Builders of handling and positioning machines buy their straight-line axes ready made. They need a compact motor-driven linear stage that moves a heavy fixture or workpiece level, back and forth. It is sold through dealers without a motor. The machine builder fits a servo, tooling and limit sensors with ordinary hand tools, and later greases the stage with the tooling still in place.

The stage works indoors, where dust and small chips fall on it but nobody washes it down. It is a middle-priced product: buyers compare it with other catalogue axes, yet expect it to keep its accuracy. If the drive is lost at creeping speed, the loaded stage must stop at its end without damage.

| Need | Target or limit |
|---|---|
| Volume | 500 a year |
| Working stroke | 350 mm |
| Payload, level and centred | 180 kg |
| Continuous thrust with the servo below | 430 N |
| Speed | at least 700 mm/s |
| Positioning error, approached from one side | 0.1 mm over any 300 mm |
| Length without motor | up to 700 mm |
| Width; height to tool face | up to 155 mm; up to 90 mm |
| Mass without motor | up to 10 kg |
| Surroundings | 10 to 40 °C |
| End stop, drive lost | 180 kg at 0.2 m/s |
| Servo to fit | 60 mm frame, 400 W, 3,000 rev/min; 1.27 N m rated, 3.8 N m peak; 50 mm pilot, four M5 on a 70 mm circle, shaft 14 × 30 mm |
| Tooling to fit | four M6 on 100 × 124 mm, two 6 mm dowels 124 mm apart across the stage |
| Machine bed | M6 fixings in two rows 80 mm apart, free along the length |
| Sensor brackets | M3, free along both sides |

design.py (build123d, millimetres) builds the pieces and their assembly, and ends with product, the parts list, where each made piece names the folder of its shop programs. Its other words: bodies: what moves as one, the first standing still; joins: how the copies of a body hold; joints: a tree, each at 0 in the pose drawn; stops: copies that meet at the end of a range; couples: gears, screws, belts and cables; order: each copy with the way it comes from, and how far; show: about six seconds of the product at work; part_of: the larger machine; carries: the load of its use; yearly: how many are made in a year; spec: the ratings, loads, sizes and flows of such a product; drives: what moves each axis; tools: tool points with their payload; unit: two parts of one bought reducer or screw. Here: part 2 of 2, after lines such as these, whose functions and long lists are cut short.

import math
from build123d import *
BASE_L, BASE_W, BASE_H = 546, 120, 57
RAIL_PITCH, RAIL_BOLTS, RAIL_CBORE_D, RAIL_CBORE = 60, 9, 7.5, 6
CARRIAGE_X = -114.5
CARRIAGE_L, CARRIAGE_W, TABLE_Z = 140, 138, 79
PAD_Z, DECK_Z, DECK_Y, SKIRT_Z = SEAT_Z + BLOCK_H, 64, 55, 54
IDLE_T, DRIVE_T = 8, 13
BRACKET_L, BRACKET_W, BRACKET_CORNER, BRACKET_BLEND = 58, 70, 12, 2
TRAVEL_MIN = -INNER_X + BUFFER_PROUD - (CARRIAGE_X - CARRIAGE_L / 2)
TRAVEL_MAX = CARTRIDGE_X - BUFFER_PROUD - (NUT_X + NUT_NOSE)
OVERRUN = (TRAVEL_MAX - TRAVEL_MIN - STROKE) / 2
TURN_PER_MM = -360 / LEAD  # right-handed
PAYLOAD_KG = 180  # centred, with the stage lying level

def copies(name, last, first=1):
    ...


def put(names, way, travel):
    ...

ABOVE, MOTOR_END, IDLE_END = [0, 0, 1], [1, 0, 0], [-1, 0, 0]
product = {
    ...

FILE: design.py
    "stops": [
        {"joint": "travel", "at": TRAVEL_MIN, "between": ["Carriage-1", "Buffer-1"]},
        {"joint": "travel", "at": TRAVEL_MAX, "between": ["Ball nut-1", "Buffer-2"]},
    ],
    "couples": [{"follows": "travel", "drive": "screw", "ratio": 1 / TURN_PER_MM, "between": ["Ball nut-1", "Ball screw-1"], "unit": True}],
    # A bare axis: motor, brake, encoder, limit sensors and their cables are the machine builder's, so it has no drives.
    # A 400 W servo moves the level 180 kg at up to 2 m/s2. Upright it lifts 30 kg, and needs a brake: the screw doesn't lock itself.
    # Faster loads are braked first: the limit sensors then sit ahead of the buffers, by 20 mm for 180 kg at 500 mm/s and 50 at 800.
    "drives": [],
    "part_of": "handling or positioning machine",
    "tools": [{"on": "Carriage-1", "at": [CARRIAGE_X, 0, TABLE_Z], "payload_kg": PAYLOAD_KG}],
    "carries": [{"on": ["Carriage-1"], "newtons": round(PAYLOAD_KG * 9.81)}],
    "order": [
        {"put": ["Base-1"]},
        put(copies("Rail", 2), ABOVE, 40),
        put(copies("Rail screw", 2 * RAIL_BOLTS), ABOVE, 40),
        *[put([f"Guide block-{k}", *copies("Block cap", 2 * k, 2 * k - 1)], IDLE_END, 240) for k in (2, 4, 1, 3)],
        put(["Grease nipple-1", "Grease nipple-3"], IDLE_END, 15),
        put(["Grease nipple-2", "Grease nipple-4"], MOTOR_END, 15),
        {"group": "retainer", "steps": [{"put": ["Bearing retainer-1"]}, put(["Shaft seal-2"], IDLE_END, 15)]},
        {"group": "fixed end", "steps": [
            {"put": ["Bearing cartridge-1"]},
            put(["Shaft seal-1"], IDLE_END, 15),
            put(["Fixed bearing outer-1", "Fixed bearing inner-1"], MOTOR_END, 40),
            put(["Fixed bearing outer-2", "Fixed bearing inner-2"], MOTOR_END, 40),
            put(["@retainer"], MOTOR_END, 20),  # screwed in with thread locker
            put(["Buffer-2"], IDLE_END, 10),
            put(["Drive support-1"], MOTOR_END, 40),
            put(copies("Cartridge screw", 4), IDLE_END, 25),
            put(copies("Dowel", 4, 3), MOTOR_END, 25)]},
        {"group": "floating end", "steps": [
            {"put": ["Idle support-1"]},
            put(["Buffer-1"], MOTOR_END, 10),
            put(copies("Dowel", 2), IDLE_END, 15)]},
        {"group": "slide", "steps": [
            {"put": ["Ball screw-1", "Ball nut-1", *copies("Nut wiper", 2)]},
            put(["Carriage-1"], IDLE_END, 250),
            put(copies("Nut screw", 4), MOTOR_END, 35)]},  # run in on the bench, and left just slack
        put(["@slide"], ABOVE, 70),
        put(copies("Block screw", 16), ABOVE, 35),
        # The supports slide in along the rail seats from the base's open ends
        put(["@floating end"], IDLE_END, 30),
        put(["Floating bearing outer-1", "Floating bearing inner-1"], IDLE_END, 20),  # pressed on with the screw's other end backed up
        put(["Circlip-1"], [0, -1, 0], 80),
        put(["Spacer-1"], MOTOR_END, 60),
        put(["@fixed end"], MOTOR_END, 60),
        put(["Spacer-2"], MOTOR_END, 40),
        put(["Locknut-1"], MOTOR_END, 30),
        put(["Set screw-1"], ABOVE, 40),
        put(["Idle plate-1"], IDLE_END, 20),
        put([*copies("Lower plate screw", 2), *copies("Upper plate screw", 2), *copies("Tie screw", 2)], IDLE_END, 30),
        put(["Drive plate-1"], MOTOR_END, 45),
        put([*copies("Lower plate screw", 4, 3), *copies("Upper plate screw", 4, 3), *copies("Tie screw", 4, 3)], MOTOR_END, 50),
        # The plates, only snug so far, hold the supports flush; each end is tightened with the carriage run up to it
        # Then the upper nut screws are tightened, 40 short of the drive buffer, and the lower ones with the carriage at the idle end
        put(copies("Support screw", 4), ABOVE, 55),
        put(["Dowel-5"], MOTOR_END, 30),
        # The screw's hub is clamped now; the motor's stays slack until a motor is fitted
        put(["Screw hub-1", "Spider-1", "Motor hub-1", *copies("Clamp screw", 2)], MOTOR_END, 25),
        put(["Motor bracket-1"], MOTOR_END, 60),
        put(copies("Bracket screw", 4), MOTOR_END, 75),
        put(["Side strip-1"], [0, -1, 0], 15),
        put(["Side strip-2"], [0, 1, 0], 15),
        put(["Cover-1"], ABOVE, 30),
        put(copies("Cover screw", 4), ABOVE, 20),
    ],
    "show": [
        {"move": {"screw": (TRAVEL_MAX - OVERRUN) * TURN_PER_MM}, "seconds": 2},
        {"move": {"screw": TRAVEL_MAX / 2 * TURN_PER_MM}, "seconds": 1},
        {"move": {"screw": (TRAVEL_MIN + OVERRUN) * TURN_PER_MM}, "seconds": 2},
        {"move": {"screw": 0}, "seconds": 1},
    ],
    "spec": {
        "size": [IDLE_T + BASE_L + DRIVE_T + BRACKET_L, CARRIAGE_W, TABLE_Z],
        "grams": 9000,
        "mates": [["Motor bracket-1", "PCD 70"], ["Carriage-1", "M6"]],
        "work": [{"drive": "screw", "by": "motor", "out": "travel", "travel": TRAVEL_MAX - TRAVEL_MIN, "newtons": 430, "rated": 1270}],
        "loads": [{"on": "Carriage-1", "newtons": 1290, "way": [1, 0, 0], "at": [CARRIAGE_X, 0, DECK_Z]}],  # that servo's peak thrust
    },
}
